**Kick-off: omni wheel drive module for soccer robots**

A university team in the small-size robot soccer league has ordered drive modules from us: eight robots a year with three each, so 24. A module is one driven omni wheel with its motor, motor electronics and third of the robot's base. Draw the right front one; the others differ only in the base's outline.

**Performance**
- Wheel torque 0.28 N m continuous, 0.65 N m in bursts. Unloaded, 4,900 degrees/s and at least 2.5 m/s at the rim.
- 30 W motor; battery up to 16.8 V.
- Carries 0.97 kg, and at times the whole 2.9 kg robot (28.5 N).
- Survives a 100 N sideways knock on the rim, and 1.3 N m at the wheel in a fault.
- At most 350 g.

**Fit (mm, from the robot's centre)**
- League rule: all inside a 180 circle, including a thin cover.
- Wheel axis 70 degrees right of forward; at least 2 of floor clearance.
- The middle plate rests 92 above the floor, with one M4 bolt 76.3 out along the wheel axis.
- Kicker space: from 32 left to 17 right, up to 42.5 ahead. Its screws (ahead/right): 16/28, 26.5/28 (M5), 41.5/28, 49.5/22.5; otherwise M4.
- Base seams: 32 left, and a line 125 degrees right of forward. M3 strap screws sit 6 inside them: 48 and 57.5 ahead; 32, 54 and 76 out.
- Cover screw M3: 22.5 behind, 66.7 right.

**Use**
- Indoor carpet that sheds lint and must stay free of oil.
- The wheel comes off from outside with hand tools between matches.

**Cost:** 250 euros a module, bought parts included.

We have lathes, mills, printers and a welding bench. Suppliers offer castings, moulding, sheet work, gear cutting, heat treatment, plating and circuit boards.

---

**What the wheel has to take**

The everyday load is 9.5 N, a third of the robot. The sizing loads are 28.5 N on one roller, a 100 N sideways knock at the tyre, and 1.3 N m of torque. Twenty-four modules at 250 euros can't repay a mould or a die, so I use sheet, bar and bought parts.

**Motor above the axle, not behind it**

A flat 30 W motor gives 54.9 mN m, a fifth of the torque asked, so direct drive is out. An in-line gearbox some 25 mm long would put the motor's corner about 11 mm right of the centreline, inside the kicker's space. With the motor above the axle and one spur stage, that corner stays 28 mm out.

With 4% lost in the teeth, torque needs a ratio of at least 0.28 / (0.0549 × 0.96) = 5.31. Speed allows at most 4,360 / 817 = 5.34. Fifteen teeth on eighty give 5.33.

Module 0.5 can be cut with a stock hob and sets the shafts 23.75 mm apart. Module 0.4 would shrink the gear to about 32 mm, with no room for wheel screws on a 28 mm circle.

**One bent sheet holds both shafts**

Motor and axle share an upright flap, bent up from the base. A separate bracket would add a screwed joint at the foot, where a knock bends hardest. The flap is 45 mm wide, just over the 43.5 mm motor, in 2.66 mm 5052-H32 aluminium. A 100 N knock at the top of the tyre gives 100 × 62.7 = 6,270 N mm at the foot. Over a section modulus of 53 mm³ that is 118 MPa, against a yield near 190, even without help from the middle plate.

The sheet is laser cut and bent twice; 5052 takes the 3 mm inside radius. The shaft holes are drilled and reamed afterwards in one jig, because the gears want their centres within 0.1 mm.

**A fixed axle, with the bearings in the wheel**

A turning shaft would need a bearing housing behind the flap. There the motor's lower edge is only 2 mm above the axle's centreline, so the two would collide. I fix the axle and put two 6800 bearings in the hub, with a 1.4 mm spacer between them. Their centres are 6.4 mm apart. A 100 N knock at the plates' rim loads each with 100 × 30 / 6.4 = 470 N, and at the tyre with 523 N; the static rating is 840 N. Without the spacer the tyre case would be 670 N.

The axle is tempered 42CrMo4. One countersunk screw and an end cap clamp the inner rings, and the same screw releases the wheel from outside.

**Eleven bought rollers in a layered wheel**

Pinch rollers made for tape recorders, 13 mm across with a 6.3 mm tyre, are cheap and ready to use. Eleven of them make a 67 mm wheel. At the 58.5 mm that 2.5 m/s needs, the webs between the pockets would shrink to about 0.15 mm; here they are 2.5 mm. A twelfth roller would cut them to 1.6 mm.

A wheel milled from one piece would need eleven tangential pin holes, each at its own angle. The cost aim rules that out. I stack four laser-cut aluminium plates instead: two inner, one middle and one outer, 11 mm in all. Slots in the middle plate hold 2 mm hardened pins, and its neighbours close them in. With the whole robot on one roller, a pin sees at most 28.5 × 10.4 / 4 = 74 N mm, or 94 MPa.

Three M4 screws clamp the stack to the gear. A 3 mm dowel clocks the layers and backs up the grip: 1.3 N m at 14.5 mm is 90 N, or 13 MPa in shear.

**Teeth that run dry among lint**

Oil is banned, so the teeth get a dry film of molybdenum disulphide. The pinion is case-hardened 16MnCr5 and the gear tempered, nickel-plated 42CrMo4. The gear weighs about 30 g where aluminium would weigh 10; I spend the 20 g on wear. At 1.3 N m the tooth force is 65 N, and 65 / (3.5 × 0.5 × 0.3) = 124 MPa of bending, with a form factor of 0.3.

The pinion overhangs the motor. At rated torque its 15.6 N puts 15.6 × 24.7 / 12 = 32 N on the motor's front bearing.

**Room between motor and flap**

The motor's 4 mm boss would stick 1.3 mm out of the flap if it were mounted directly, and the gear runs 1 mm away. A turned aluminium spacer holds the motor 7.3 mm back and centres it in the flap. The driver board fits in the same gap, with 1.1 mm between its screw heads and the motor.

**Driver, lead and heat**

The motor has a 12 V winding on a 16.8 V battery, so the driver limits current. Five amps give 5 × 25.5 = 127.5 mN m, or 0.65 N m at the wheel. The robot's main board holds the mean at 2 A, and a 5 A fuse guards the wiring.

The chip gives off an estimated 4 W at 5 A, which a gap pad leads into the flap. The board stands on three swaged posts, with its sockets along one edge. Eight wires leave the motor through a moulded grip and reach the plug in a slack loop, long enough to pull the plug 10 mm out.

**Assembly and service**

The posts and axle go into the frame first, then the board and the motor spacer. The motor follows with its pinion bonded on and backed by a set screw. The pinion passes through the flap, and three countersunk screws go in from the wheel side. The wheel is built on the bench: gear, dowel, hub with bearings, plates, rollers on their pins, outer plate, screws. It then slides onto the axle and into mesh, and the cap closes it. Changing the motor means taking the wheel off first, since the wheel stands in the way of all three motor screws.

**Check against the brief**

- Continuous torque: 0.28 N m by calculation, with no margin, since the motor's rated 54.9 mN m takes 2.02 A by its rating, or 54.9 / 25.5 = 2.15 A by its torque constant. Both are above the 2 A limit, which must be raised to the current that a test shows the motor needs and stands.
- Burst torque: 0.65 N m at 5 A by calculation, with no margin; to be tested.
- Speed: 4,360 / 5.33 = 817 rpm, or 4,900 degrees/s and 2.9 m/s at the rim; to be tested.
- 30 W and 16.8 V: motor power met; the voltage isn't shown, since the 12 V winding could run free at 4,360 × 16.8 / 12 = 6,100 rpm. The motor's speed limit and the driver chip's limits must be checked against their data sheets before boards are ordered.
- 0.97 kg, and 28.5 N on one wheel: met in the pin, at 94 MPa where hardened steel takes over 1,000; its line contact on the aluminium slot edges is to be tested for dents.
- 100 N knock: met by calculation in the bearings, 523 N against 840 N, and at the flap's foot, 118 MPa; the sheet round the axle's collar is to be tested.
- 1.3 N m: met by calculation in teeth, 124 MPa against a yield of at least 650, and dowel, 13 MPa where soft steel takes over 100.
- Mass: about 280 g of the 350 g allowed, estimated; to be weighed.
- 180 mm circle: met; the tyres sweep 176.8 mm, which leaves 1.6 mm all round for the cover.
- Floor clearance: met, 3 mm nominal and 2.5 mm at worst, against 2 mm.
- Middle plate: met, flange top at 92 mm and bolt hole 76.3 mm out.
- Seams and screws: met, with edges 32 mm left and 125 degrees right of forward, and every hole at the brief's place. Kicker space: met; the base stops at 17 mm right and 42.5 mm ahead, the motor at 28 mm right.
- No oil on the carpet: met, at the price of renewing the dry film each match day.
- Wheel removal: met, one screw from outside.
- Cost: not costed, so 250 euros isn't shown; bought parts and work for 24 modules must be priced before release. The aim decided the bought rollers, the stock hob and the layered wheel.

Weak spots:
- The square tyres leave gaps, so the axle bobs about 0.6 mm from roller to roller.
- The gears are open to lint. This stays open: a guard round the mesh must be drawn on the flap and tried on carpet.
- The motor screws stand bare beside the spacer and take only 0.4 N m of tightening.
- The chip's temperature, estimated at 60 K above the flap at 5 A, is still to be tested.

design.py (build123d, millimetres) builds the pieces and their assembly, and ends with product, the parts list, where each made piece names the folder of its shop programs. Its other words: bodies: what moves as one, the first standing still; joins: how the copies of a body hold; joints: a tree, each at 0 in the pose drawn; couples: gears, screws, belts and cables; rolls: how it runs on the floor; cables: drawn only; order: each copy with the way it comes from, and how far; show: about six seconds of the product at work; stands: false if it is held, hung or bolted down; mounted: what a wall, door or bench holds; set: formed after fitting; along: threaded on before the wire is fixed; part_of: the larger machine; yearly: how many are made in a year; spec: the ratings, loads, sizes and flows of such a product; drives: what moves each axis; tools: tool points with their payload.

FILE: design.py
"""Omni wheel drive module of a small-size soccer robot: a flat brushless motor on a bent flap turns an eleven-roller wheel through one spur stage."""

import math

from build123d import *

# x runs outward along the wheel axis from the flap's outer face; the floor is z = 0.

# Frame: base, flap and top flange are one sheet
SHEET = 2.66
BEND_R = 3
GROUND_CLEARANCE = 3
FLAP_W = 45
FLAP_H = 89  # from the underside of the base
FLANGE_L = 19.5
RELIEF_W = 1.2
RELIEF_END = -9.5
WHEEL_BAY_W = 57
WHEEL_BAY_X = -1.5
ROBOT_R = 86  # rim of the base
ROBOT_X = -64  # centre of the robot: the tyres sweep a radius of 88.4, which leaves room for a cover inside the league's 180 circle
HEADING = 70  # the robot's forward direction, from the wheel axis
FRONT_EDGE = 63  # ahead of the robot's centre
WINDOW_FRONT = 42.5  # kicker window
WINDOW_SIDE = 17
KICKER_HOLES = [(16, 28, 4.5), (26.5, 28, 5.5), (41.5, 28, 4.5), (49.5, 22.5, 4.5)]  # ahead, to the right, diameter
# The robot's base is three shares, each with the same flap and wheel bay but an outline of its own. This is the right front one, and it carries the whole front bar.
# The left front and rear shares butt against its two seams; a strap over each seam is bolted to both sides with M3 screws, countersunk from below
SHARE_SIDE = -32  # the seam across the front bar
SHARE_ANGLE = -55  # the seam halfway to the rear wheel
SHARE_CORNER = 2
SEAM_EDGE = 6  # from a seam to its screws
FRONT_SEAM_AHEAD, REAR_SEAM_ALONG = (48, 57.5), (32, 54, 76)  # the screws' places, from the robot's centre
COVER_HOLE = (-9, -44)
COVER_HOLE_D, COVER_HOLE_SINK = 3.2, 3.8
FLANGE_HOLE_X = 12.3  # takes the M4 bolt of the robot's middle plate
FLANGE_HOLE_D, FLANGE_HOLE_SINK = 4.5, 5.5
TIE_HOLE = (15, 76.5)  # for the tie that holds the robot's cables
TIE_HOLE_D = 3.2
PINION_HOLE_D = 10.5  # takes the motor spacer's spigot
AXLE_HOLE_D = 6
M3_CLEAR, M3_SINK = 3.4, 6.8
M4_CLEAR, M4_SINK = 4.5, 9.1
SLIP = 0.03  # clearance of every pilot
EDGE = 0.3  # lead-in chamfers

# Wheel
WHEEL_D = 67
PLATE_D = 60
WHEEL_FACE = 17
OUTER_T, MIDDLE_T, INNER_T = 2.66, 2.28, 3.04  # layers of the 11 mm stack
INNER_PLATES = 2
ROLLERS = 11
ROLLER_D, TYRE_W = 13, 6.3
CORE_D, CORE_W = 10.3, 6.5
NAVE_D, NAVE_W = 4, 8.2  # keeps the tyre off the pocket's walls
PIN_D, PIN_L = 2, 12
PIN_PLAY = 0.06
SLOT_W, SLOT_L = 2.3, 12.5  # the floor presses the pin on the slot's inner edge
POCKET_W, POCKET_FLOOR = 8.8, 19.5
PLATE_BORE = 16  # of the outer plate
STACK_BORE = 21  # of the layers behind it
RECESS_D, RECESS_DEPTH = 21.5, 0.5  # in the back of the outer plate, which so clamps the layers and not the hub's shoulder, even with thin sheet
WHEEL_SCREWS, WHEEL_SCREW_PCD = 3, 28
WHEEL_SCREW_D, WHEEL_SCREW_L = 4, 16
DOWEL_D, DOWEL_L, DOWEL_R = 3, 14, 14.5  # clocks every layer on the gear, and backs up the screws' grip
DOWEL_PRESS, DOWEL_IN = 0.02, 1.3  # tight in the gear, and so far into the outer plate
BLIND_D, BLIND_DEPTH = 3.1, 1.8  # its hole in the back of the outer plate
WHEEL_ANGLE = 58  # of the first pocket and screw, from +y

AXLE_Z = WHEEL_D / 2
ROLLER_R = (WHEEL_D - ROLLER_D) / 2
OUTER_X = WHEEL_FACE - OUTER_T
MIDDLE_X = OUTER_X - MIDDLE_T
STACK_X = MIDDLE_X - INNER_PLATES * INNER_T
ROLLER_X = MIDDLE_X + MIDDLE_T / 2

# Spur stage 15:80: a case-hardened, phosphated pinion on a tempered, plated gear. The teeth get a dry film of molybdenum disulphide, renewed each match day, since oil would gather lint.
# Contact ratio 1.5, and 1.25 with the centres 0.135 wide; flank pressure 390 MPa at rated torque and 595 at the peak.
MODULE = 0.5
PRESSURE_ANGLE = 20
PROFILE_SHIFT = 0.3  # outward on the pinion, against undercut, and inward on the gear
BACKLASH = 0.1  # taken off the gear's teeth
PINION_TEETH, PINION_TIP = 15, 8.7
GEAR_TEETH, GEAR_TIP = 80, 40.7
PINION_W, PINION_X = 11, -5.5  # its inner half lies in the flap and the spacer, and takes the set screw
PINION_PLAY = 0.02  # for the retaining compound that carries the torque
SET_SCREW_D, SET_SCREW_L, SET_SCREW_Z = 2, 2.5, 2.8  # backs up the bond
SHAFT_FLAT, SHAFT_FLAT_L = 0.3, 3.5
GEAR_W = 3.5
GEAR_BOSS_D, GEAR_BOSS_H = 35, 0.5  # stands the teeth off the wheel's inner plate
GEAR_BACK_H = 1  # a like boss toward the flap, for the bearing's lip and the wheel screws' threads

RATIO = GEAR_TEETH / PINION_TEETH
CENTRE_DISTANCE = MODULE * (PINION_TEETH + GEAR_TEETH) / 2
MOTOR_Z = AXLE_Z + CENTRE_DISTANCE
PINION_ANGLE = 270 + 180 / PINION_TEETH + (90 - WHEEL_ANGLE) * RATIO
GEAR_H = GEAR_BACK_H + GEAR_W + GEAR_BOSS_H
GEAR_X = STACK_X - GEAR_H

# Hub and axle, for two shielded 6800 bearings of 840 N static rating; a knock of 100 N on the rim puts 470 N on each
BEARING_BORE, BEARING_D, BEARING_W = 10, 19, 5
INNER_RING_D = 12.9
BEARING_GAP = 1.4
SEAT_SPARE = 0.1  # at the gear's lip, so that the wheel screws can't squeeze the bearings
ABUTMENT_D = 12  # touches the inner rings only
LIP_D = 17  # the gear's lip covers the outer ring only
HUB_L, HUB_LIP = 15, 0.8
HUB_COLLAR_D, HUB_COLLAR_L = 22, 4.2
HUB_MOUTH_D = 14.2
JOURNAL_PLAY, JOURNAL_LEAD_IN = 0.01, 0.5
BEARING_SEAT = 19.02  # with play for retaining compound
AXLE_COLLAR_D, AXLE_COLLAR_H = 15, 1.2
AXLE_PILOT_L = 2.4
STUD_D, STUD_PITCH, STUD_END = 5, 0.8, -9.4
STUD_RELIEF_D, STUD_RELIEF_W = 3.9, 1.6
KEY_AF, KEY_DEPTH, KEY_DRILL_D, KEY_DRILL_DEPTH = 2.5, 2.2, 2.55, 3  # a hex key holds the axle while its nut is tightened
END_SCREW_D, END_SCREW_PITCH, END_SCREW_L = 4, 0.7, 8
AXLE_TAP_DEPTH, AXLE_DRILL_D, AXLE_DRILL_DEPTH = 7.5, 3.3, 9
CLAMP_GAP = 0.5  # the cap bears on the bearing, not on the axle's end, even with the narrowest bearings of ISO 492
SPACER_BORE = 10.1
SPACER_WEB_D, SPACER_WEB_T = 18.7, 0.8  # keeps the spacer within 0.16 of the hub's axis while the wheel is off, clear of the outer rings
CAP_H, CAP_PILOT_D, CAP_PILOT_L = 1.5, 7.5, 1.3  # the pilot centres the cap in the axle's end
WASHER_D, WASHER_BORE, WASHER_T = 10, 5.3, 1
NUT_AF, NUT_H = 8, 4.7

BEARING_SPAN = 2 * BEARING_W + BEARING_GAP
SEAT_L = BEARING_SPAN + SEAT_SPARE
HUB_X = STACK_X - HUB_COLLAR_L
SHOULDER_X = HUB_X + SEAT_SPARE
BEARING_X = [SHOULDER_X, SHOULDER_X + BEARING_W + BEARING_GAP]
CAP_X = SHOULDER_X + BEARING_SPAN

# Flat brushless motor of the 45 mm class, from its flange face along the shaft
MOTOR_D, MOTOR_L = 43.5, 16.2
MOTOR_FLANGE_T = 3.7
CAN_L, CAN_WALL, CAN_END, CAN_EDGE = 10, 1.5, 1, 0.9
MOTOR_SCREWS, MOTOR_SCREW_PCD = 3, 22  # the motor's standard face: three M3 on a 22 circle
MOTOR_SCREW_D, MOTOR_SCREW_L = 3, 14  # their shanks stand bare beside the spacer, so they take 0.4 N m at most
MOTOR_SCREW_ANGLE = 30
MOTOR_BOSS_D, MOTOR_BOSS_H = 14, 4
SHAFT_D = 4  # the motor's standard shaft
# Inside the motor
MOTOR_BEARING_D, MOTOR_BEARING_W, MOTOR_SHOULDER_D = 9, 4, 8
MOTOR_BEARING_Z = [-13, -1]  # the overhung pinion puts 32 N on the front one at rated torque: some 30,000 hours of life
TUBE_D = 12
HALL_BOARD_D, HALL_BOARD_T, HALL_HOLE_D = 38, 0.8, 4.3
HALL_EAR_W, HALL_EAR_L, HALL_EAR_Y = 10, 26, 8
GRIP_R, GRIP_L, GRIP_W, GRIP_T = 24, 4, 12, 5  # moulded round the ear and the lead, as its strain relief
HALL_SENSOR, HALL_SENSOR_R = (1.4, 2.8, 1.2), 17.7
SLOTS = 12
CORE_OD, CORE_YOKE_D, CORE_T, CORE_Z = 35.6, 17, 4.5, -12.2
TOOTH_W, SHOE_T, SLOT_MOUTH = 2.8, 1.2, 2
COIL_R, COIL_L, COIL_BUILD = 10, 5.5, 1.2
INSULATOR_OD, INSULATOR_ID, INSULATOR_H = 33, 31.6, 2.3
MAGNET_ID, MAGNET_L = 36.4, 8
CAN_HUB_D, CAN_HUB_H = 8, 1.6

# Spacer between motor and flap
MOTOR_SPACER_D, MOTOR_SPACER_L = 17, 7.3
MOTOR_SPACER_BORE = 9  # the pinion passes through
SPIGOT_L = 1.8
BOSS_SEAT_DEPTH = 5

MOTOR_X = -SHEET - MOTOR_SPACER_L

# Driver: this wheel's channel of the robot's main board, sheltered behind the flap and within its width
BOARD_W, BOARD_H, BOARD_T, BOARD_CORNER = 32, 38, 1.6, 1
BOARD_Y, BOARD_Z = FLAP_W / 2, 6.5  # its far lower corner; the three sockets stand along the far edge, so plugging doesn't bend it
NOTCH_X, NOTCH_Y = 15.5, 21.3  # clears the axle nut
BOARD_HOLES = [(6, 9.6), (28.4, 16.4), (11.5, 34.3)]
BOARD_HOLE_D = 2.7
BOARD_SCREW_D, BOARD_SCREW_PITCH, BOARD_SCREW_L = 2.5, 0.45, 6
STANDOFF_D, STANDOFF_H = 4.8, 3.2  # a swage standoff, whose shoulder bears on the flap's inner face
STANDOFF_SHANK_D, STANDOFF_FLARE_D = 3.6, 4.6  # its knurled shank bites into a drilled hole, and its end is flared into a countersink
STANDOFF_L = SHEET + STANDOFF_H
CHIP_AT = (22.5, 7.5)
HEAT_PAD_W, HEAT_PAD_H = 14, 12  # behind the chip, whose 4 W at 5 A it leads into the flap; the chip then runs 60 K above the flap
ROWS, POLES, POLE_PITCH = 2, 4, 2.5  # poles in a row
SOCKET_W, SOCKET_L, SOCKET_H, SOCKET_WALL = 11, 8.5, 7, 0.6
SOCKET_Y, PIN_ROW_X = 18.55, 12.88  # on the board: the socket's middle, and its rear row of pins
PEG_D, PEG_X, PEG_HOLE_D = 1.6, 3.2, 1.7
BATTERY_POLES_Y = (1.9, 1.9 + POLE_PITCH)  # the battery's socket, with a peg in line with each pole
PLUG_IN, PLUG_OUT = 6, 5
WIRES = [[0.8] * 4, [1.4, 1.4, 1.4, 0.8]]  # three Hall signals and 5 V; three phases and ground
PAD_R = 22.5  # the lead's pads, one row on each face of the Hall board's ear
LEAD_BEND_R, LEAD_STEP = 6, 1.5  # of the innermost wire, and from wire to wire; the loop lets the plug come 10 out with no bend under 4.5


def polar(r, degrees):
    return r * math.cos(math.radians(degrees)), r * math.sin(math.radians(degrees))


def on_robot(ahead, right, heading=HEADING):
    """A place on the base, from the robot's centre and a direction: forward, unless another is given."""
    a, r = polar(ahead, heading), polar(right, heading - 90)
    return ROBOT_X + a[0] + r[0], a[1] + r[1]


def on_rim(degrees):
    x, y = polar(ROBOT_R, degrees)
    return ROBOT_X + x, y


HORN_ANGLE = math.degrees(math.asin(WHEEL_BAY_W / 2 / ROBOT_R))
FRONT_ANGLE = HEADING - math.degrees(math.acos(FRONT_EDGE / ROBOT_R))
BEND_X = -SHEET - BEND_R
MOTOR_HOLES = [polar(MOTOR_SCREW_PCD / 2, MOTOR_SCREW_ANGLE + 360 / MOTOR_SCREWS * k) for k in range(MOTOR_SCREWS)]
WHEEL_HOLES = [polar(WHEEL_SCREW_PCD / 2, 360 / WHEEL_SCREWS * k) for k in range(WHEEL_SCREWS)]
POLE_PLACES = [(k - (POLES - 1) / 2) * POLE_PITCH for k in range(POLES)]
PEGS = [(POLE_PLACES[k], -PEG_X) for k in (0, -1)]
BOARD_CORNERS = [(0, 0), (BOARD_W, 0), (BOARD_W, NOTCH_Y), (NOTCH_X, NOTCH_Y), (NOTCH_X, BOARD_H), (0, BOARD_H)]
STANDOFFS = [(BOARD_Y - x, BOARD_Z + y) for x, y in BOARD_HOLES]
SEAM_HOLES = [*[on_robot(ahead, SHARE_SIDE + SEAM_EDGE) for ahead in FRONT_SEAM_AHEAD], *[on_robot(along, -SEAM_EDGE, SHARE_ANGLE) for along in REAR_SEAM_ALONG]]


def base_sketch():
    """The base in plan, up to the start of the flap's bend."""
    side, relief, bay = FLAP_W / 2, FLAP_W / 2 + RELIEF_W, WHEEL_BAY_W / 2
    window_rear = WINDOW_SIDE * math.tan(math.radians(SHARE_ANGLE - HEADING + 90))
    with BuildSketch() as base:
        with BuildLine():
            Polyline(on_rim(FRONT_ANGLE), on_robot(FRONT_EDGE, SHARE_SIDE), on_robot(WINDOW_FRONT, SHARE_SIDE), on_robot(WINDOW_FRONT, WINDOW_SIDE), on_robot(window_rear, WINDOW_SIDE), on_rim(SHARE_ANGLE))
            CenterArc((ROBOT_X, 0), ROBOT_R, SHARE_ANGLE, -HORN_ANGLE - SHARE_ANGLE)
            Polyline(on_rim(-HORN_ANGLE), (WHEEL_BAY_X, -bay), (WHEEL_BAY_X, -relief), (BEND_X, -relief), (BEND_X, relief), (WHEEL_BAY_X, relief), (WHEEL_BAY_X, bay), on_rim(HORN_ANGLE))
            CenterArc((ROBOT_X, 0), ROBOT_R, HORN_ANGLE, FRONT_ANGLE - HORN_ANGLE)
        make_face()
        for corner in (on_robot(FRONT_EDGE, SHARE_SIDE), on_robot(WINDOW_FRONT, SHARE_SIDE), on_robot(window_rear, WINDOW_SIDE), on_rim(SHARE_ANGLE)):
            fillet(base.vertices().sort_by_distance(corner)[0], SHARE_CORNER)
        with Locations(*[(BEND_X, s * (side + RELIEF_W / 2)) for s in (1, -1)]):
            SlotOverall(2 * (BEND_X - RELIEF_END), RELIEF_W, mode=Mode.SUBTRACT)
        for ahead, right, d in KICKER_HOLES:
            with Locations(on_robot(ahead, right)):
                Circle(d / 2, mode=Mode.SUBTRACT)
    return base.sketch


def on_flap(y, z):
    """A place on the flap's outer face, z above the floor, in the frame's own coordinates."""
    return Plane((0, y, z - GROUND_CLEARANCE), x_dir=(0, 1, 0), z_dir=(1, 0, 0)).location


def make_frame():
    """Origin on the underside of the base, in the plane of the flap's outer face."""
    with BuildPart() as frame:
        extrude(base_sketch(), SHEET, dir=(0, 0, 1))
        with BuildSketch(Plane.XZ) as section:
            Polygon((BEND_X - 1, 0), (0, 0), (0, FLAP_H - SHEET), (FLANGE_L, FLAP_H - SHEET), (FLANGE_L, FLAP_H), (-SHEET, FLAP_H), (-SHEET, SHEET), (BEND_X - 1, SHEET), align=None)
            for corner, r in (((0, 0), BEND_R + SHEET), ((-SHEET, SHEET), BEND_R), ((-SHEET, FLAP_H), BEND_R + SHEET), ((0, FLAP_H - SHEET), BEND_R)):
                fillet(section.vertices().sort_by_distance(corner)[0], r)
        extrude(amount=FLAP_W / 2, both=True)
        for at, d in [((0, MOTOR_Z), PINION_HOLE_D), ((0, AXLE_Z), AXLE_HOLE_D), (TIE_HOLE, TIE_HOLE_D)]:
            with Locations(on_flap(*at)):
                Hole(d / 2, SHEET)
        with Locations(*[on_flap(*at) for at in STANDOFFS]):
            CounterSinkHole(STANDOFF_SHANK_D / 2, STANDOFF_FLARE_D / 2, SHEET, 90)
        with Locations(*[on_flap(y, MOTOR_Z + z) for y, z in MOTOR_HOLES]):
            CounterSinkHole(M3_CLEAR / 2, M3_SINK / 2, SHEET, 90)
        with Locations((FLANGE_HOLE_X, 0, FLAP_H)):
            CounterSinkHole(FLANGE_HOLE_D / 2, FLANGE_HOLE_SINK / 2, SHEET, 90)
        with Locations((*COVER_HOLE, SHEET)):
            CounterSinkHole(COVER_HOLE_D / 2, COVER_HOLE_SINK / 2, SHEET, 90)
        with Locations(*[Plane((x, y, 0), z_dir=(0, 0, -1)) for x, y in SEAM_HOLES]):
            CounterSinkHole(M3_CLEAR / 2, M3_SINK / 2, SHEET, 90)
    return frame.part


def plate_sketch(bore, slots=False):
    """A layer of the wheel: roller pockets, screw holes and bore; the middle layer also has the slots for the pins."""
    with BuildSketch() as plate:
        Circle(PLATE_D / 2)
        with PolarLocations(POCKET_FLOOR, ROLLERS):
            Rectangle(ROLLER_D, POCKET_W, align=(Align.MIN, Align.CENTER), mode=Mode.SUBTRACT)
        if slots:
            with PolarLocations(ROLLER_R + (SLOT_W - PIN_D) / 2, ROLLERS):
                Rectangle(SLOT_W, SLOT_L, mode=Mode.SUBTRACT)
        with Locations(*WHEEL_HOLES):
            Circle(M4_CLEAR / 2, mode=Mode.SUBTRACT)
        Circle(bore / 2, mode=Mode.SUBTRACT)
    return plate.sketch


def make_outer_plate():
    with BuildPart() as plate:
        extrude(plate_sketch(PLATE_BORE), OUTER_T)
        Hole(RECESS_D / 2, RECESS_DEPTH)
        chamfer(rims(plate, PLATE_BORE, RECESS_DEPTH), EDGE)
        with Locations((-DOWEL_R, 0)):
            Hole(BLIND_D / 2, BLIND_DEPTH)
    return plate.part


def make_middle_plate():
    with BuildPart() as plate:
        extrude(plate_sketch(STACK_BORE, slots=True), MIDDLE_T)
        chamfer(rims(plate, STACK_BORE, 0), EDGE)
        with Locations((-DOWEL_R, 0)):
            Hole((DOWEL_D + SLIP) / 2)
    return plate.part


def make_inner_plate():
    with BuildPart() as plate:
        extrude(plate_sketch(STACK_BORE), INNER_T)
        chamfer(rims(plate, STACK_BORE, 0), EDGE)
        with Locations((-DOWEL_R, 0)):
            Hole((DOWEL_D + SLIP) / 2)
    return plate.part


def teeth_sketch(teeth, shift, tip_d, backlash=0):
    """Involute teeth, the first centred on +x."""
    alpha = math.radians(PRESSURE_ANGLE)
    base_r = MODULE * teeth / 2 * math.cos(alpha)
    root_r, tip_r = MODULE * (teeth / 2 - 1.25 + shift), tip_d / 2
    foot_r = max(root_r, base_r)

    def half_tooth(r):
        phi = math.acos(min(base_r / r, 1))
        return math.degrees((math.pi / 2 + 2 * shift * math.tan(alpha) - backlash / MODULE) / teeth + math.tan(alpha) - alpha - math.tan(phi) + phi)

    pitch = 360 / teeth
    with BuildSketch() as wheel:
        with BuildLine():
            for a in (pitch * k for k in range(teeth)):
                for side in (-1, 1):
                    if foot_r > root_r:
                        Line(*[polar(r, a + side * half_tooth(r)) for r in (root_r, foot_r)])
                    ThreePointArc(*[polar(r, a + side * half_tooth(r)) for r in (foot_r, (foot_r + tip_r) / 2, tip_r)])
                CenterArc((0, 0), tip_r, a - half_tooth(tip_r), 2 * half_tooth(tip_r))
                CenterArc((0, 0), root_r, a + half_tooth(root_r), pitch - 2 * half_tooth(root_r))
        make_face()
    return wheel.sketch


def half_section(points):
    """The half section of a round piece, from (diameter, z) pairs."""
    with BuildSketch(Plane.XZ) as section:
        with BuildLine():
            Polyline(*[(d / 2, z) for d, z in points], close=True)
        make_face()
    return section.sketch


def rims(part, d, *levels):
    """The circular edges of one diameter at these heights."""
    return [e for e in part.edges().filter_by(GeomType.CIRCLE) if abs(2 * e.radius - d) < 1e-3 and any(abs(e.arc_center.Z - z) < 1e-3 for z in levels)]


def make_pinion():
    bore = SHAFT_D + PINION_PLAY
    with BuildPart() as pinion:
        extrude(teeth_sketch(PINION_TEETH, PROFILE_SHIFT, PINION_TIP), PINION_W, dir=(0, 0, 1))
        Hole(bore / 2)
        chamfer(rims(pinion, bore, 0), EDGE)
        with Locations(Plane((PINION_TIP / 2, 0, SET_SCREW_Z), z_dir=(1, 0, 0))):
            Hole(SET_SCREW_D / 2, PINION_TIP / 2)  # tapped M2
        # The outer ends of the teeth are chamfered: the gear slides into mesh from there.
        revolve(half_section([(PINION_TIP - 4 * EDGE, PINION_W + EDGE), (PINION_TIP + 2 * EDGE, PINION_W + EDGE), (PINION_TIP + 2 * EDGE, PINION_W - 2 * EDGE)]), Axis.Z, mode=Mode.SUBTRACT)
    return pinion.part


def make_gear():
    """z = 0 on the face toward the flap."""
    with BuildPart() as gear:
        extrude(Pos(0, 0, GEAR_BACK_H) * teeth_sketch(GEAR_TEETH, -PROFILE_SHIFT, GEAR_TIP, BACKLASH), GEAR_W, dir=(0, 0, 1))
        with BuildSketch():
            Circle(GEAR_BOSS_D / 2)
        extrude(amount=GEAR_H)
        with Locations((0, 0, GEAR_H)):
            CounterBoreHole(LIP_D / 2, HUB_COLLAR_D / 2, HUB_COLLAR_L)
        chamfer(rims(gear, HUB_COLLAR_D, GEAR_H), EDGE)
        with Locations(*WHEEL_HOLES):
            Hole(WHEEL_SCREW_D / 2)  # tapped M4
        with Locations((-DOWEL_R, 0)):
            Hole((DOWEL_D - DOWEL_PRESS) / 2)
    return gear.part


def make_hub():
    """Pilots the gear and the layers, and holds both bearings in one bore; its nose pilots the outer plate."""
    collar, pilot, nose = HUB_COLLAR_D - SLIP, STACK_BORE - SLIP, PLATE_BORE - SLIP
    lip = SEAT_L + HUB_LIP
    with BuildPart() as hub:
        revolve(half_section([(BEARING_SEAT, 0), (collar, 0), (collar, HUB_COLLAR_L), (pilot, HUB_COLLAR_L), (pilot, lip), (nose, lip), (nose, HUB_L), (HUB_MOUTH_D, HUB_L), (HUB_MOUTH_D, SEAT_L), (BEARING_SEAT, SEAT_L)]), Axis.Z)
        chamfer(rims(hub, BEARING_SEAT, 0) + rims(hub, collar, 0) + rims(hub, pilot, lip) + rims(hub, nose, HUB_L), EDGE)
    return hub.part


def make_axle():
    """z = 0 where the collar bears on the flap."""
    pilot, journal, end = AXLE_HOLE_D - SLIP, BEARING_BORE - JOURNAL_PLAY, CAP_X - CLAMP_GAP
    relief = -AXLE_PILOT_L - STUD_RELIEF_W
    with BuildPart() as axle:
        revolve(half_section([(0, STUD_END), (STUD_D, STUD_END), (STUD_D, relief), (STUD_RELIEF_D, relief), (STUD_RELIEF_D, -AXLE_PILOT_L), (pilot, -AXLE_PILOT_L), (pilot, 0), (AXLE_COLLAR_D, 0),
                              (AXLE_COLLAR_D, AXLE_COLLAR_H), (ABUTMENT_D, AXLE_COLLAR_H), (ABUTMENT_D, SHOULDER_X), (journal, SHOULDER_X), (journal, end), (0, end)]), Axis.Z)
        chamfer(rims(axle, pilot, -AXLE_PILOT_L), EDGE)
        chamfer(rims(axle, journal, end), JOURNAL_LEAD_IN)
        chamfer(rims(axle, STUD_D, STUD_END), 2 * EDGE)
        floor = end - AXLE_DRILL_DEPTH
        revolve(half_section([(0, end), (CAP_PILOT_D, end), (CAP_PILOT_D, end - CAP_PILOT_L), (END_SCREW_D, end - CAP_PILOT_L), (END_SCREW_D, end - AXLE_TAP_DEPTH), (AXLE_DRILL_D, end - AXLE_TAP_DEPTH),
                              (AXLE_DRILL_D, floor), (0, floor - 0.3 * AXLE_DRILL_D)]), Axis.Z, mode=Mode.SUBTRACT)
        floor = STUD_END + KEY_DRILL_DEPTH
        revolve(half_section([(0, STUD_END), (KEY_DRILL_D, STUD_END), (KEY_DRILL_D, floor), (0, floor + 0.3 * KEY_DRILL_D)]), Axis.Z, mode=Mode.SUBTRACT)
        add(hex_socket(KEY_AF, STUD_END + KEY_DEPTH, KEY_DEPTH), mode=Mode.SUBTRACT)
    return axle.part


def ring(outside, bore, height):
    with BuildPart() as part:
        with BuildSketch():
            Circle(outside / 2)
            Circle(bore / 2, mode=Mode.SUBTRACT)
        extrude(amount=height)
    return part.part


def make_bearing_spacer():
    with BuildPart() as spacer:
        with Locations((0, 0, BEARING_GAP / 2)):
            Cylinder(ABUTMENT_D / 2, BEARING_GAP)
            Cylinder(SPACER_WEB_D / 2, SPACER_WEB_T)
            Hole(SPACER_BORE / 2)
    return spacer.part


def make_end_cap():
    """z = 0 where it bears on the inner ring."""
    pilot = CAP_PILOT_D - SLIP
    with BuildPart() as cap:
        revolve(half_section([(0, -CAP_PILOT_L), (pilot, -CAP_PILOT_L), (pilot, 0), (ABUTMENT_D, 0), (ABUTMENT_D, CAP_H), (0, CAP_H)]), Axis.Z)
        chamfer(rims(cap, pilot, -CAP_PILOT_L), EDGE)
        with Locations((0, 0, CAP_H)):
            CounterSinkHole(M4_CLEAR / 2, M4_SINK / 2, CAP_H + CAP_PILOT_L, 90)
    return cap.part


def make_motor_spacer():
    """z = 0 on the motor's flange. It centres on the motor's boss, and its spigot centres in the flap."""
    spigot, top = PINION_HOLE_D - SLIP, MOTOR_SPACER_L + SPIGOT_L
    with BuildPart() as spacer:
        revolve(half_section([(MOTOR_BOSS_D, 0), (MOTOR_SPACER_D, 0), (MOTOR_SPACER_D, MOTOR_SPACER_L), (spigot, MOTOR_SPACER_L), (spigot, top), (MOTOR_SPACER_BORE, top), (MOTOR_SPACER_BORE, BOSS_SEAT_DEPTH), (MOTOR_BOSS_D, BOSS_SEAT_DEPTH)]), Axis.Z)
        chamfer(rims(spacer, MOTOR_BOSS_D, 0) + rims(spacer, spigot, top), EDGE)
    return spacer.part


def make_driver_board():
    with BuildPart() as board:
        with BuildSketch() as outline:
            Polygon(*BOARD_CORNERS, align=None)
            fillet(outline.vertices(), BOARD_CORNER)
            with Locations(*BOARD_HOLES):
                Circle(BOARD_HOLE_D / 2, mode=Mode.SUBTRACT)
            with Locations(Pos(0, SOCKET_Y) * Rot(0, 0, 90)), Locations(*PEGS):
                Circle(PEG_HOLE_D / 2, mode=Mode.SUBTRACT)
            with Locations(*[(PEG_X, y) for y in BATTERY_POLES_Y]):
                Circle(PEG_HOLE_D / 2, mode=Mode.SUBTRACT)
        extrude(amount=BOARD_T)
    return board.part


def make_heat_pad():
    """As squeezed between the flap and the board, by a fifth."""
    with BuildPart() as pad:
        Box(HEAT_PAD_W, HEAT_PAD_H, STANDOFF_H, align=(Align.CENTER, Align.CENTER, Align.MAX))
    return pad.part


# The bought motor: z = 0 on its flange face, the shaft toward +z
def make_motor_flange():
    boss, rear = MOTOR_BOSS_D - SLIP, MOTOR_BEARING_Z[0]
    web = (rear + MOTOR_BEARING_W, MOTOR_BEARING_Z[1])
    with BuildPart() as flange:
        revolve(half_section([(MOTOR_BEARING_D, MOTOR_BOSS_H), (boss, MOTOR_BOSS_H), (boss, 0), (MOTOR_D, 0), (MOTOR_D, -MOTOR_FLANGE_T), (TUBE_D, -MOTOR_FLANGE_T), (TUBE_D, rear),
                              (MOTOR_BEARING_D, rear), (MOTOR_BEARING_D, web[0]), (MOTOR_SHOULDER_D, web[0]), (MOTOR_SHOULDER_D, web[1]), (MOTOR_BEARING_D, web[1])]), Axis.Z)
        chamfer(rims(flange, MOTOR_D, 0, -MOTOR_FLANGE_T) + rims(flange, boss, MOTOR_BOSS_H), EDGE)
        with Locations(*MOTOR_HOLES):
            Hole(MOTOR_SCREW_D / 2)  # tapped M3
    return flange.part


def make_hall_board():
    under = -MOTOR_FLANGE_T - HALL_BOARD_T
    with BuildPart() as board:
        with BuildSketch(Plane.XY.offset(under)):
            Circle(HALL_BOARD_D / 2)
            with Locations((0, HALL_EAR_Y)):
                RectangleRounded(HALL_EAR_L, HALL_EAR_W, 1, align=(Align.MIN, Align.CENTER))
            Circle(TUBE_D / 2, mode=Mode.SUBTRACT)
            with Locations(*MOTOR_HOLES):
                Circle(HALL_HOLE_D / 2, mode=Mode.SUBTRACT)  # room for the screws' tips
        extrude(amount=HALL_BOARD_T)
        # Three Hall sensors look at the magnet ring's edge, 120 electrical degrees apart.
        with Locations((0, 0, under)), PolarLocations(HALL_SENSOR_R, 3, -30, 90):
            Box(*HALL_SENSOR, align=(Align.CENTER, Align.CENTER, Align.MAX))
    return board.part


def wire_place(row, k):
    """Where a wire of the lead lies on the Hall board's ear: across it, and along the shaft."""
    return HALL_EAR_Y - POLE_PLACES[k], -MOTOR_FLANGE_T - HALL_BOARD_T / 2 + (1 - 2 * row) * (HALL_BOARD_T + WIRES[row][k]) / 2


def make_lead_grip():
    with BuildPart() as grip:
        with BuildSketch(Plane.YZ.offset(GRIP_R)):
            with Locations((HALL_EAR_Y, -MOTOR_FLANGE_T - HALL_BOARD_T / 2)):
                RectangleRounded(GRIP_W, GRIP_T, 1)
            for row, sizes in enumerate(WIRES):
                for k, d in enumerate(sizes):
                    with Locations(wire_place(row, k)):
                        Circle((d + SLIP) / 2, mode=Mode.SUBTRACT)
        extrude(amount=GRIP_L)
        with Locations((0, HALL_EAR_Y, -MOTOR_FLANGE_T)):
            Box(HALL_EAR_L, HALL_EAR_W, HALL_BOARD_T, align=(Align.MIN, Align.CENTER, Align.MAX), mode=Mode.SUBTRACT)
    return grip.part


def make_stator_core():
    with BuildPart() as core:
        with BuildSketch(Plane.XY.offset(CORE_Z)):
            Circle(CORE_OD / 2)
            Circle(CORE_OD / 2 - SHOE_T, mode=Mode.SUBTRACT)
            with PolarLocations(CORE_OD / 2, SLOTS, 180 / SLOTS):
                Rectangle(4 * SHOE_T, SLOT_MOUTH, mode=Mode.SUBTRACT)
            with PolarLocations(0, SLOTS):
                Rectangle((CORE_OD - SHOE_T) / 2, TOOTH_W, align=(Align.MIN, Align.CENTER))
            Circle(CORE_YOKE_D / 2)
            Circle(TUBE_D / 2, mode=Mode.SUBTRACT)
        extrude(amount=CORE_T)
    return core.part


def make_winding():
    """Twelve coils, one on each tooth."""
    with BuildPart() as coil:
        with BuildSketch(Plane.YZ.offset(COIL_R)):
            with Locations((0, CORE_Z + CORE_T / 2)):
                RectangleRounded(TOOTH_W + 2 * COIL_BUILD, CORE_T + 2 * COIL_BUILD, COIL_BUILD)
                Rectangle(TOOTH_W, CORE_T, mode=Mode.SUBTRACT)
        extrude(amount=COIL_L)
    with BuildPart() as winding:
        with PolarLocations(0, SLOTS):
            add(coil.part)
        with BuildSketch(Plane.XY.offset(CORE_Z + CORE_T)):  # the links from coil to coil
            Circle(COIL_R + COIL_BUILD / 2)
            Circle(COIL_R - COIL_BUILD / 2, mode=Mode.SUBTRACT)
        extrude(amount=COIL_BUILD / 2)
    return winding.part


def make_insulator():
    """Keeps the coil ends away from the air gap."""
    return ring(INSULATOR_OD, INSULATOR_ID, INSULATOR_H)


def make_rotor_can():
    back, inside = -MOTOR_L, MOTOR_D - 2 * CAN_WALL
    with BuildPart() as can:
        revolve(half_section([(SHAFT_D, back), (MOTOR_D, back), (MOTOR_D, back + CAN_L), (inside, back + CAN_L), (inside, back + CAN_END), (CAN_HUB_D, back + CAN_END), (CAN_HUB_D, back + CAN_END + CAN_HUB_H), (SHAFT_D, back + CAN_END + CAN_HUB_H)]), Axis.Z)
        fillet(rims(can, MOTOR_D, back), CAN_EDGE)
        chamfer(rims(can, MOTOR_D, back + CAN_L), EDGE)
    return can.part


def make_magnet_ring():
    return ring(MOTOR_D - 2 * CAN_WALL, MAGNET_ID, MAGNET_L)


def make_motor_shaft():
    with BuildPart() as shaft:
        with BuildSketch(Plane.XY.offset(-MOTOR_L)):
            Circle(SHAFT_D / 2)
        extrude(amount=MOTOR_L - MOTOR_X + PINION_X + PINION_W)
        chamfer(shaft.edges().sort_by(Axis.Z)[-1], EDGE)
        with Locations((SHAFT_D / 2, 0, PINION_X + SET_SCREW_Z - MOTOR_X)):
            Box(2 * SHAFT_FLAT, SHAFT_D, SHAFT_FLAT_L, mode=Mode.SUBTRACT)  # flat for the set screw
    return shaft.part


# The bought pinch roller, centred on its origin
def make_roller_core():
    with BuildPart() as core:
        Cylinder(CORE_D / 2, CORE_W)
        Cylinder(NAVE_D / 2, NAVE_W)
        Hole((PIN_D + PIN_PLAY) / 2)
    return core.part


def make_roller_tyre():
    with BuildPart() as tyre:
        Cylinder(ROLLER_D / 2, TYRE_W)  # square edges, for grip in the carpet
        Hole(CORE_D / 2)
    return tyre.part


# The motor lead's keyed plug and its socket: z = 0 on the board, y = 0 at the socket's mouth
def plug_section():
    with BuildSketch(Plane.XZ) as section:
        with Locations((0, SOCKET_H / 2)):
            Rectangle(SOCKET_W - 2 * SOCKET_WALL, SOCKET_H - 2 * SOCKET_WALL)
        chamfer(section.vertices().group_by(Axis.Y)[-1], 1)  # the key
    return section.sketch


def make_motor_socket():
    with BuildPart() as socket:
        Box(SOCKET_W, SOCKET_L, SOCKET_H, align=(Align.CENTER, Align.MAX, Align.MIN))
        extrude(plug_section(), PLUG_IN, dir=(0, -1, 0), mode=Mode.SUBTRACT)
        with Locations(*PEGS):
            Cylinder(PEG_D / 2, BOARD_T, align=(Align.CENTER, Align.CENTER, Align.MAX))
    return socket.part


def make_motor_plug():
    with BuildPart() as plug:
        Box(SOCKET_W, PLUG_OUT, SOCKET_H - SOCKET_WALL, align=(Align.CENTER, Align.MIN, Align.MIN))
        extrude(plug_section(), PLUG_IN, dir=(0, -1, 0))
    return plug.part


# Standard parts
def hex_socket(across_flats, top, depth):
    with BuildPart(mode=Mode.PRIVATE) as socket:
        with BuildSketch(Plane.XY.offset(top)):
            RegularPolygon(across_flats / 2, 6, major_radius=False)
        extrude(amount=-depth)
    return socket.part


def button_screw(d, length):
    head_d, head_h, key = {2.5: (4.7, 1.4, 1.5), 4: (7.6, 2.2, 2.5)}[d]
    with BuildPart() as screw:
        with BuildSketch(Plane.XZ):
            with BuildLine():
                Polyline((0.62 * key, head_h), (0, head_h), (0, -length), (d / 2, -length), (d / 2, 0), (head_d / 2, 0), (head_d / 2, 0.15 * head_h))
                RadiusArc((0.62 * key, head_h), (head_d / 2, 0.15 * head_h), 0.55 * head_d)
            make_face()
        revolve(axis=Axis.Z)
        add(hex_socket(key, head_h, 0.6 * head_h), mode=Mode.SUBTRACT)
    return screw.part


def countersunk_screw(d, length):
    head_d, key = {3: (6.72, 2), 4: (8.96, 2.5)}[d]
    with BuildPart() as screw:
        revolve(half_section([(0, 0), (head_d, 0), (d, (d - head_d) / 2), (d, -length), (0, -length)]), Axis.Z)
        add(hex_socket(key, 0, 0.6 * key), mode=Mode.SUBTRACT)
    return screw.part


def make_standoff():
    """As swaged: z = 0 on its flared end, flush with the flap's outer face."""
    flare = (STANDOFF_FLARE_D - STANDOFF_SHANK_D) / 2
    with BuildPart() as standoff:
        revolve(half_section([(0, 0), (STANDOFF_FLARE_D, 0), (STANDOFF_SHANK_D, flare), (STANDOFF_SHANK_D, SHEET), (STANDOFF_D, SHEET), (STANDOFF_D, STANDOFF_L), (0, STANDOFF_L)]), Axis.Z)
        Hole(BOARD_SCREW_D / 2)
    return standoff.part


def set_screw():
    with BuildPart() as screw:
        Cylinder(SET_SCREW_D / 2, SET_SCREW_L, align=(Align.CENTER, Align.CENTER, Align.MAX))
        chamfer(screw.edges().sort_by(Axis.Z)[0], EDGE)
        add(hex_socket(0.9, 0, 1), mode=Mode.SUBTRACT)
    return screw.part


def nut_m5():
    with BuildPart() as nut:
        with BuildSketch():
            RegularPolygon(NUT_AF / 2, 6, major_radius=False)
            Circle(STUD_D / 2, mode=Mode.SUBTRACT)
        extrude(amount=NUT_H)
    return nut.part


def dowel(d, length):
    with BuildPart() as pin:
        Cylinder(d / 2, length, align=(Align.CENTER, Align.CENTER, Align.MIN))
        chamfer(pin.edges().filter_by(GeomType.CIRCLE), d / 10)
    return pin.part


def along_x(x, y=0, z=AXLE_Z, turn=0):
    """A place whose z axis points outward, parallel to the axle."""
    return Pos(x, y, z) * Plane.YZ.location * Rot(0, 0, turn)


def on_wheel(x):
    return along_x(x, turn=WHEEL_ANGLE)

ROLLER_PLACES = [on_wheel(ROLLER_X) * Rot(0, 0, 360 / ROLLERS * k) * Pos(ROLLER_R, 0, 0) * Rot(-90, 0, 0) for k in range(ROLLERS)]
MOTOR = along_x(MOTOR_X, z=MOTOR_Z)
PINION = along_x(PINION_X, z=MOTOR_Z, turn=PINION_ANGLE)
SET_SCREW = PINION * Pos(SHAFT_D / 2 - SHAFT_FLAT + SET_SCREW_L, 0, SET_SCREW_Z) * Rot(0, 90, 0)
BOARD = Plane((-STANDOFF_L, BOARD_Y, BOARD_Z), x_dir=(0, -1, 0), z_dir=(-1, 0, 0)).location
SOCKET = BOARD * Pos(0, SOCKET_Y, BOARD_T) * Rot(0, 0, 90)
INWARD = Rot(180, 0, 0)

if __name__ == "__main__":
    inner_plate, core, tyre, pin = make_inner_plate(), make_roller_core(), make_roller_tyre(), dowel(PIN_D, PIN_L)
    insulator = make_insulator()
    inner_ring, outer_ring = ring(INNER_RING_D, BEARING_BORE, BEARING_W), ring(BEARING_D, INNER_RING_D, BEARING_W)
    motor_bearing, standoff = ring(MOTOR_BEARING_D, SHAFT_D + SLIP, MOTOR_BEARING_W), make_standoff()
    motor_screw, wheel_screw, board_screw = countersunk_screw(MOTOR_SCREW_D, MOTOR_SCREW_L), button_screw(WHEEL_SCREW_D, WHEEL_SCREW_L), button_screw(BOARD_SCREW_D, BOARD_SCREW_L)
    assembly = Compound(children=[
        Pos(0, 0, GROUND_CLEARANCE) * make_frame(),  # Frame-1
        along_x(0) * make_axle(),  # Axle-1
        along_x(-SHEET) * INWARD * ring(WASHER_D, WASHER_BORE, WASHER_T),  # Axle washer-1
        along_x(-SHEET - WASHER_T) * INWARD * nut_m5(),  # Axle nut-1
        MOTOR * make_motor_spacer(),  # Motor spacer-1
        MOTOR * make_motor_flange(),  # Motor flange-1
        MOTOR * make_hall_board(),  # Hall board-1
        MOTOR * make_lead_grip(),  # Lead grip-1
        MOTOR * make_stator_core(),  # Stator core-1
        MOTOR * make_winding(),  # Winding-1
        *[MOTOR * Pos(0, 0, z) * insulator for z in (CORE_Z - INSULATOR_H, CORE_Z + CORE_T)],  # Insulator
        *[MOTOR * Pos(0, 0, z) * motor_bearing for z in MOTOR_BEARING_Z],  # Motor bearing
        MOTOR * make_rotor_can(),  # Rotor can-1
        MOTOR * Pos(0, 0, CAN_L - MOTOR_L - MAGNET_L) * make_magnet_ring(),  # Magnet ring-1
        MOTOR * Rot(0, 0, PINION_ANGLE) * make_motor_shaft(),  # Motor shaft-1
        *[along_x(0, y, MOTOR_Z + z) * motor_screw for y, z in MOTOR_HOLES],  # Motor screw
        PINION * make_pinion(),  # Pinion-1
        SET_SCREW * set_screw(),  # Set screw-1
        on_wheel(GEAR_X) * make_gear(),  # Gear-1
        on_wheel(HUB_X) * make_hub(),  # Hub-1
        on_wheel(OUTER_X + DOWEL_IN - DOWEL_L) * Pos(-DOWEL_R, 0, 0) * dowel(DOWEL_D, DOWEL_L),  # Dowel-1
        *[on_wheel(STACK_X + INNER_T * k) * inner_plate for k in range(INNER_PLATES)],  # Inner plate
        on_wheel(MIDDLE_X) * make_middle_plate(),  # Middle plate-1
        on_wheel(OUTER_X) * make_outer_plate(),  # Outer plate-1
        *[on_wheel(WHEEL_FACE) * Pos(*at) * wheel_screw for at in WHEEL_HOLES],  # Wheel screw
        *[place * Pos(0, 0, -PIN_L / 2) * pin for place in ROLLER_PLACES],  # Roller pin
        *[place * core for place in ROLLER_PLACES],  # Roller core
        *[place * tyre for place in ROLLER_PLACES],  # Roller tyre
        *[along_x(x) * inner_ring for x in BEARING_X],  # Bearing inner ring
        *[along_x(x) * outer_ring for x in BEARING_X],  # Bearing outer ring
        along_x(SHOULDER_X + BEARING_W) * make_bearing_spacer(),  # Bearing spacer-1
        along_x(CAP_X) * make_end_cap(),  # End cap-1
        along_x(CAP_X + CAP_H) * countersunk_screw(END_SCREW_D, END_SCREW_L),  # End screw-1
        *[along_x(0, y, z) * INWARD * standoff for y, z in STANDOFFS],  # Standoff
        BOARD * Pos(*CHIP_AT) * make_heat_pad(),  # Heat pad-1
        BOARD * make_driver_board(),  # Driver board-1
        *[BOARD * Pos(x, y, BOARD_T) * board_screw for x, y in BOARD_HOLES],  # Board screw
        SOCKET * make_motor_socket(),  # Motor socket-1
        SOCKET * make_motor_plug(),  # Motor plug-1
    ])


def copies(name, count):
    return [f"{name}-{k + 1}" for k in range(count)]


def lead_wire(row, k):
    """One wire of the motor's lead: from its pad through the grip, then down beside the flap in a slack loop, and back into the plug."""
    pad, grip = [(MOTOR * Pos(r, *wire_place(row, k))).position for r in (PAD_R, GRIP_R + GRIP_L)]
    pole = (SOCKET * Pos(POLE_PLACES[k], PLUG_OUT, SOCKET_H / 2 + (row - (ROWS - 1) / 2) * POLE_PITCH)).position
    r = LEAD_BEND_R + (POLES - 1 - k) * LEAD_STEP
    upper, lower = grip + Vector(0, r, -r), Vector(pole.X, grip.Y + r, pole.Z + r)
    way = [(pad, [0, 1, 0]), (grip, [0, 1, 0]), (upper, [0, 0, -1]), (lower, [0, 0, -1]), (pole, [0, -1, 0])]
    return {"d": WIRES[row][k], "finish": "#b8732a plastic", "through": [["frame", list(point), direction] for point, direction in way]}


MOTOR_NAME = "flat brushless motor 45 mm, 30 W, 12 V, 54.9 mN m, Hall sensors"
ROLLER_NAME = "tape recorder pinch roller 13 x 6.3, bore 2"
CONNECTOR_NAME = "keyed latching plug and right-angle socket, 2 x 4 way, 2.5 mm pitch, 6.5 A"
MOTOR_FIXED = ["Motor flange-1", "Hall board-1", "Lead grip-1", "Stator core-1", "Winding-1", *copies("Insulator", 2), *copies("Motor bearing", 2)]
MOTOR_ROTOR = ["Rotor can-1", "Magnet ring-1", "Motor shaft-1"]
OUT, IN = [1, 0, 0], [-1, 0, 0]
POSTS = len(BOARD_HOLES)

product = {
    "name": "Omni wheel drive module",
    "part_of": "small-size soccer robot",
    "yearly": 24,  # three modules for each of a team's eight robots; they differ only in the outline of their share of the base
    "stands": False,
    "mounted": ["Frame-1"],
    "pieces": {
        "Frame": {"folder": "frame", "material": "aluminium 5052-H32", "finish": "aluminium"},
        "Outer plate": {"folder": "outer_plate", "material": "aluminium 5052-H32", "finish": "aluminium"},
        "Middle plate": {"folder": "middle_plate", "material": "aluminium 5052-H32", "finish": "aluminium"},
        "Inner plate": {"folder": "inner_plate", "material": "aluminium 5052-H32", "finish": "aluminium"},
        "Hub": {"folder": "hub", "material": "aluminium 6061-T6", "finish": "black anodised"},
        # Gear, axle and end cap are cut from bar that is sold quenched and tempered (42CrMo4+QT, about 30 HRC)
        "Gear": {"folder": "gear", "material": "alloy steel 42CrMo4", "finish": "nickel", "threads": [{"male": False, "d": WHEEL_SCREW_D, "pitch": 0.7, "from": [x, y, GEAR_H], "to": [x, y, 0]} for x, y in WHEEL_HOLES]},
        "Pinion": {"folder": "pinion", "material": "case-hardening steel 16MnCr5", "finish": "blackened steel"},
        "Axle": {"folder": "axle", "material": "alloy steel 42CrMo4", "finish": "blackened steel"},
        "Bearing spacer": {"folder": "bearing_spacer", "material": "stainless steel 303", "finish": "stainless steel"},
        "End cap": {"folder": "end_cap", "material": "alloy steel 42CrMo4", "finish": "blackened steel"},
        "Motor spacer": {"folder": "motor_spacer", "material": "aluminium 6061-T6", "finish": "aluminium"},
        "Driver board": {"folder": "driver_board", "material": "FR4", "finish": "green plastic"},
        "Motor flange": {"bought": MOTOR_NAME, "material": "aluminium", "finish": "steel", "grams": 15,
                         "threads": [{"male": False, "d": MOTOR_SCREW_D, "pitch": 0.5, "from": [x, y, 0], "to": [x, y, -MOTOR_FLANGE_T]} for x, y in MOTOR_HOLES]},
        "Hall board": {"bought": MOTOR_NAME, "material": "FR4", "finish": "green plastic", "grams": 2},
        "Lead grip": {"bought": MOTOR_NAME, "material": "TPE", "finish": "black rubber", "grams": 0.2},
        "Stator core": {"bought": MOTOR_NAME, "material": "steel", "finish": "steel", "grams": 15},
        "Winding": {"bought": MOTOR_NAME, "material": "copper", "finish": "copper", "grams": 8},
        "Insulator": {"bought": MOTOR_NAME, "material": "PA6", "finish": "grey plastic", "grams": 0.2},
        "Motor bearing": {"bought": MOTOR_NAME, "material": "steel", "finish": "steel", "grams": 1},
        "Rotor can": {"bought": MOTOR_NAME, "material": "steel", "finish": "steel", "grams": 20},
        "Magnet ring": {"bought": MOTOR_NAME, "material": "neodymium", "finish": "nickel", "grams": 10},
        "Motor shaft": {"bought": MOTOR_NAME, "material": "steel", "finish": "steel", "grams": 3},
        "Roller core": {"bought": ROLLER_NAME, "material": "acetal (POM)", "finish": "#dcdcd8 plastic", "grams": 0.8},
        "Roller tyre": {"bought": ROLLER_NAME, "material": "rubber", "finish": "black rubber", "grams": 0.4},
        "Roller pin": {"bought": "hardened dowel pin 2 m6 x 12, steel, ISO 8734", "material": "steel", "finish": "steel", "grams": 0.3},
        "Dowel": {"bought": "ISO2338 3x14"},
        "Bearing inner ring": {"bought": "BEARING 6800"},
        "Bearing outer ring": {"bought": "BEARING 6800"},
        "Wheel screw": {"bought": "ISO7380 M4x16", "finish": "stainless steel"},
        "Motor screw": {"bought": "ISO10642 M3x14", "finish": "stainless steel"},
        "End screw": {"bought": "ISO10642 M4x8", "finish": "stainless steel"},
        "Set screw": {"bought": "ISO4026 M2x2.5"},
        "Axle nut": {"bought": "ISO4032 M5"},
        "Axle washer": {"bought": "ISO7089 M5"},
        "Standoff": {"bought": "swage standoff M2.5 x 3.2, through thread, knurled shank, nickel-plated brass", "material": "brass", "finish": "nickel", "grams": 0.5, "set": True,
                     "threads": [{"male": False, "d": BOARD_SCREW_D, "pitch": BOARD_SCREW_PITCH, "from": [0, 0, STANDOFF_L], "to": [0, 0, 0]}]},
        "Heat pad": {"bought": "self-adhesive insulating thermal gap pad 14 x 12 x 4, 6 W/m K", "material": "silicone", "finish": "grey rubber", "grams": 2},
        "Board screw": {"bought": "ISO7380 M2.5x6"},
        "Motor socket": {"bought": CONNECTOR_NAME, "material": "PA6", "finish": "black plastic", "grams": 1},
        "Motor plug": {"bought": CONNECTOR_NAME, "material": "PA6", "finish": "white plastic", "grams": 1},
    },
    "bodies": {
        "frame": ["Frame-1"],
        "rotor": [*MOTOR_ROTOR, "Pinion-1", "Set screw-1"],
        "wheel": ["Gear-1", "Hub-1", "Dowel-1", *copies("Inner plate", INNER_PLATES), "Middle plate-1", "Outer plate-1", *copies("Wheel screw", WHEEL_SCREWS), *copies("Roller pin", ROLLERS), *copies("Bearing outer ring", 2)],
        **{f"roller {k}": [f"Roller core-{k}", f"Roller tyre-{k}"] for k in range(1, ROLLERS + 1)},
    },
    "joins": [
        ["Dowel-1", "Gear-1", "press"],
        ["Pinion-1", "Motor shaft-1", "glue"],  # retaining compound, as on the bearings
        *[[outer, "Hub-1", "glue"] for outer in copies("Bearing outer ring", 2)],
        *[[standoff, "Frame-1", "stake"] for standoff in copies("Standoff", POSTS)],
        ["Heat pad-1", "Frame-1", "glue"],
        # Medium thread locker, which a key or spanner undoes
        *[[screw, "Gear-1", "glue"] for screw in copies("Wheel screw", WHEEL_SCREWS)],
        *[[screw, "Motor flange-1", "glue"] for screw in copies("Motor screw", MOTOR_SCREWS)],
        *[[f"Board screw-{k}", f"Standoff-{k}", "glue"] for k in range(1, POSTS + 1)],
        ["End screw-1", "Axle-1", "glue"],
        ["Axle nut-1", "Axle-1", "glue"],
        ["Set screw-1", "Pinion-1", "glue"],
        ["Motor socket-1", "Driver board-1", "solder"],
    ],
    "joints": [
        {"name": "wheel", "type": "hinge", "on": "frame", "moves": "wheel", "at": [ROLLER_X, 0, AXLE_Z], "axis": OUT},
        {"name": "motor", "type": "hinge", "on": "frame", "moves": "rotor", "at": [MOTOR_X, 0, MOTOR_Z], "axis": OUT},
        *[{"name": f"roller {k}", "type": "hinge", "on": "wheel", "moves": f"roller {k}", "at": list(place.position), "axis": list(Plane(place).z_dir)} for k, place in enumerate(ROLLER_PLACES, 1)],
    ],
    "couples": [{"follows": "motor", "drive": "wheel", "ratio": -RATIO, "between": ["Pinion-1", "Gear-1"]}],
    # 54.9 mN m at 2.02 A rated; 25.5 mN m/A at the driver's 5 A limit; 4,360 rpm free at 12 V; through 15:80, with 4% lost. Hall sensors are the only feedback, and it brakes electrically.
    "drives": [{"joint": "wheel", "by": ["Stator core-1", "Magnet ring-1"], "rated": 0.28, "peak": 0.65, "speed": 4900, "brake": False}],
    "tools": [{"on": "Frame-1", "at": [FLANGE_HOLE_X, 0, GROUND_CLEARANCE + FLAP_H], "payload_kg": 0.97}],  # a third of the robot
    # Rails: battery, 4 LiPo cells, 16.8 V at most, 2 A rated and 5 A peak, from the robot's main switch to the keyed socket J2 (6.5 A) and the board's 5 A fuse;
    #   5 V, 25 mA, from the main board's 600 mA buck converter to the keyed socket J3, for the Hall sensors.
    # Motor: three phases from the MCT8316Z (8 A peak, 95 milliohm through the bridge, limited to 5 A in each cycle), by the lead's three 0.5 mm2 wires and the keyed socket J1 (6.5 A).
    # Hall sensors: 5 V, ground and three signals by the lead's five thin wires to the driver; all three go on by J3 to the main board, for speed and direction: 256 even edges a wheel turn.
    # Jam: after 1 s without a Hall edge, in which the winding warms by 10 K, the driver cuts the bridge; it reports that, a short or its own overheating on J3's fault line.
    #   The main board works the current out from duty, battery voltage and speed, and holds its mean to the rated 2 A. The fuse guards the wiring against a failed bridge.
    # Stop: J3 brings run, direction and the speed command, which brakes at zero. Run is pulled low on the board, so the bridge is cut when the main board drops it or the plug is pulled.
    # Battery, main board and radio belong to the robot; their cables come down the flap's far edge, past the tie hole, and end at J2 and J3.
    "cables": [lead_wire(row, k) for row in range(ROWS) for k in range(POLES)],
    "order": [
        {"put": ["Frame-1"]},
        {"put": copies("Standoff", POSTS), "from": IN, "travel": 10},
        {"put": ["Axle-1"], "from": OUT, "travel": 15},
        {"put": ["Axle washer-1"], "from": IN, "travel": 10},
        {"put": ["Axle nut-1"], "from": IN, "travel": 10},
        {"group": "driver", "steps": [{"put": ["Driver board-1"]}, {"put": ["Motor socket-1"], "from": IN, "travel": 10}]},
        {"put": ["Heat pad-1"], "from": IN, "travel": 10},
        {"put": ["@driver"], "from": IN, "travel": 15},
        {"put": copies("Board screw", POSTS), "from": IN, "travel": 10},
        {"put": ["Motor spacer-1"], "from": IN, "travel": 10},
        {"group": "motor", "steps": [{"put": MOTOR_FIXED + MOTOR_ROTOR}, {"put": ["Pinion-1"], "from": OUT, "travel": 15}, {"put": ["Set screw-1"], "from": list(Plane(SET_SCREW).z_dir), "travel": 5}]},
        {"put": ["@motor"], "from": IN, "travel": 30},
        {"put": copies("Motor screw", MOTOR_SCREWS), "from": OUT, "travel": 20},
        {"put": ["Motor plug-1"], "from": [0, 1, 0], "travel": 10},
        {"group": "hub", "steps": [
            {"put": ["Hub-1"]},
            {"put": ["Bearing inner ring-2", "Bearing outer ring-2"], "from": IN, "travel": 15},
            {"put": ["Bearing spacer-1"], "from": IN, "travel": 10},
            {"put": ["Bearing inner ring-1", "Bearing outer ring-1"], "from": IN, "travel": 10}]},
        *[{"group": f"roller {k}", "steps": [{"put": [f"Roller core-{k}", f"Roller tyre-{k}"]}, {"put": [f"Roller pin-{k}"], "from": list(Plane(place).z_dir), "travel": 15}]} for k, place in enumerate(ROLLER_PLACES, 1)],
        {"group": "wheel", "steps": [
            {"put": ["Gear-1"]},
            {"put": ["Dowel-1"], "from": OUT, "travel": 10},
            {"put": ["@hub"], "from": OUT, "travel": 15},
            *[{"put": [plate], "from": OUT, "travel": 15} for plate in [*copies("Inner plate", INNER_PLATES), "Middle plate-1"]],
            *[{"put": [f"@roller {k}"], "from": OUT, "travel": 15} for k in range(1, ROLLERS + 1)],
            {"put": ["Outer plate-1"], "from": OUT, "travel": 10},
            {"put": copies("Wheel screw", WHEEL_SCREWS), "from": OUT, "travel": 20}]},
        {"put": ["@wheel"], "from": OUT, "travel": 25},
        {"put": ["End cap-1"], "from": OUT, "travel": 10},
        {"put": ["End screw-1"], "from": OUT, "travel": 15},
    ],
    "show": [
        {"move": {"wheel": 360}, "seconds": 2.5},
        {"move": {f"roller {k}": 720 for k in range(1, ROLLERS + 1)}, "seconds": 1.5},
        {"move": {"wheel": 0, **{f"roller {k}": 0 for k in range(1, ROLLERS + 1)}}, "seconds": 2.5},
    ],
    "rolls": {"along": [0, -1, 0], "wheels": [["wheel", *copies("Roller tyre", ROLLERS)]], "driven_by": "wheel"},
    "spec": {
        "grams": 280,  # an estimate: 200 to 240 g for the module, and its share of the base
        "work": [{"drive": "motor", "by": "motor", "out": "wheel", "travel": 360 / RATIO, "newtons": 260, "rated": 54.9}],
        "volts": 16.8,
        "watts": 30,
        "loads": [
            {"on": "Roller tyre-7", "newtons": 28.5, "way": [0, 0, 1]},  # the whole 2.9 kg robot on one wheel
            {"on": "Outer plate-1", "newtons": 100, "way": IN, "at": [WHEEL_FACE, 0, AXLE_Z - ROLLER_R]},  # a knock on the rim
            {"joint": "wheel", "newton_metres": 1.3},  # the motor's stall torque without the driver's limit
        ],
    },
}
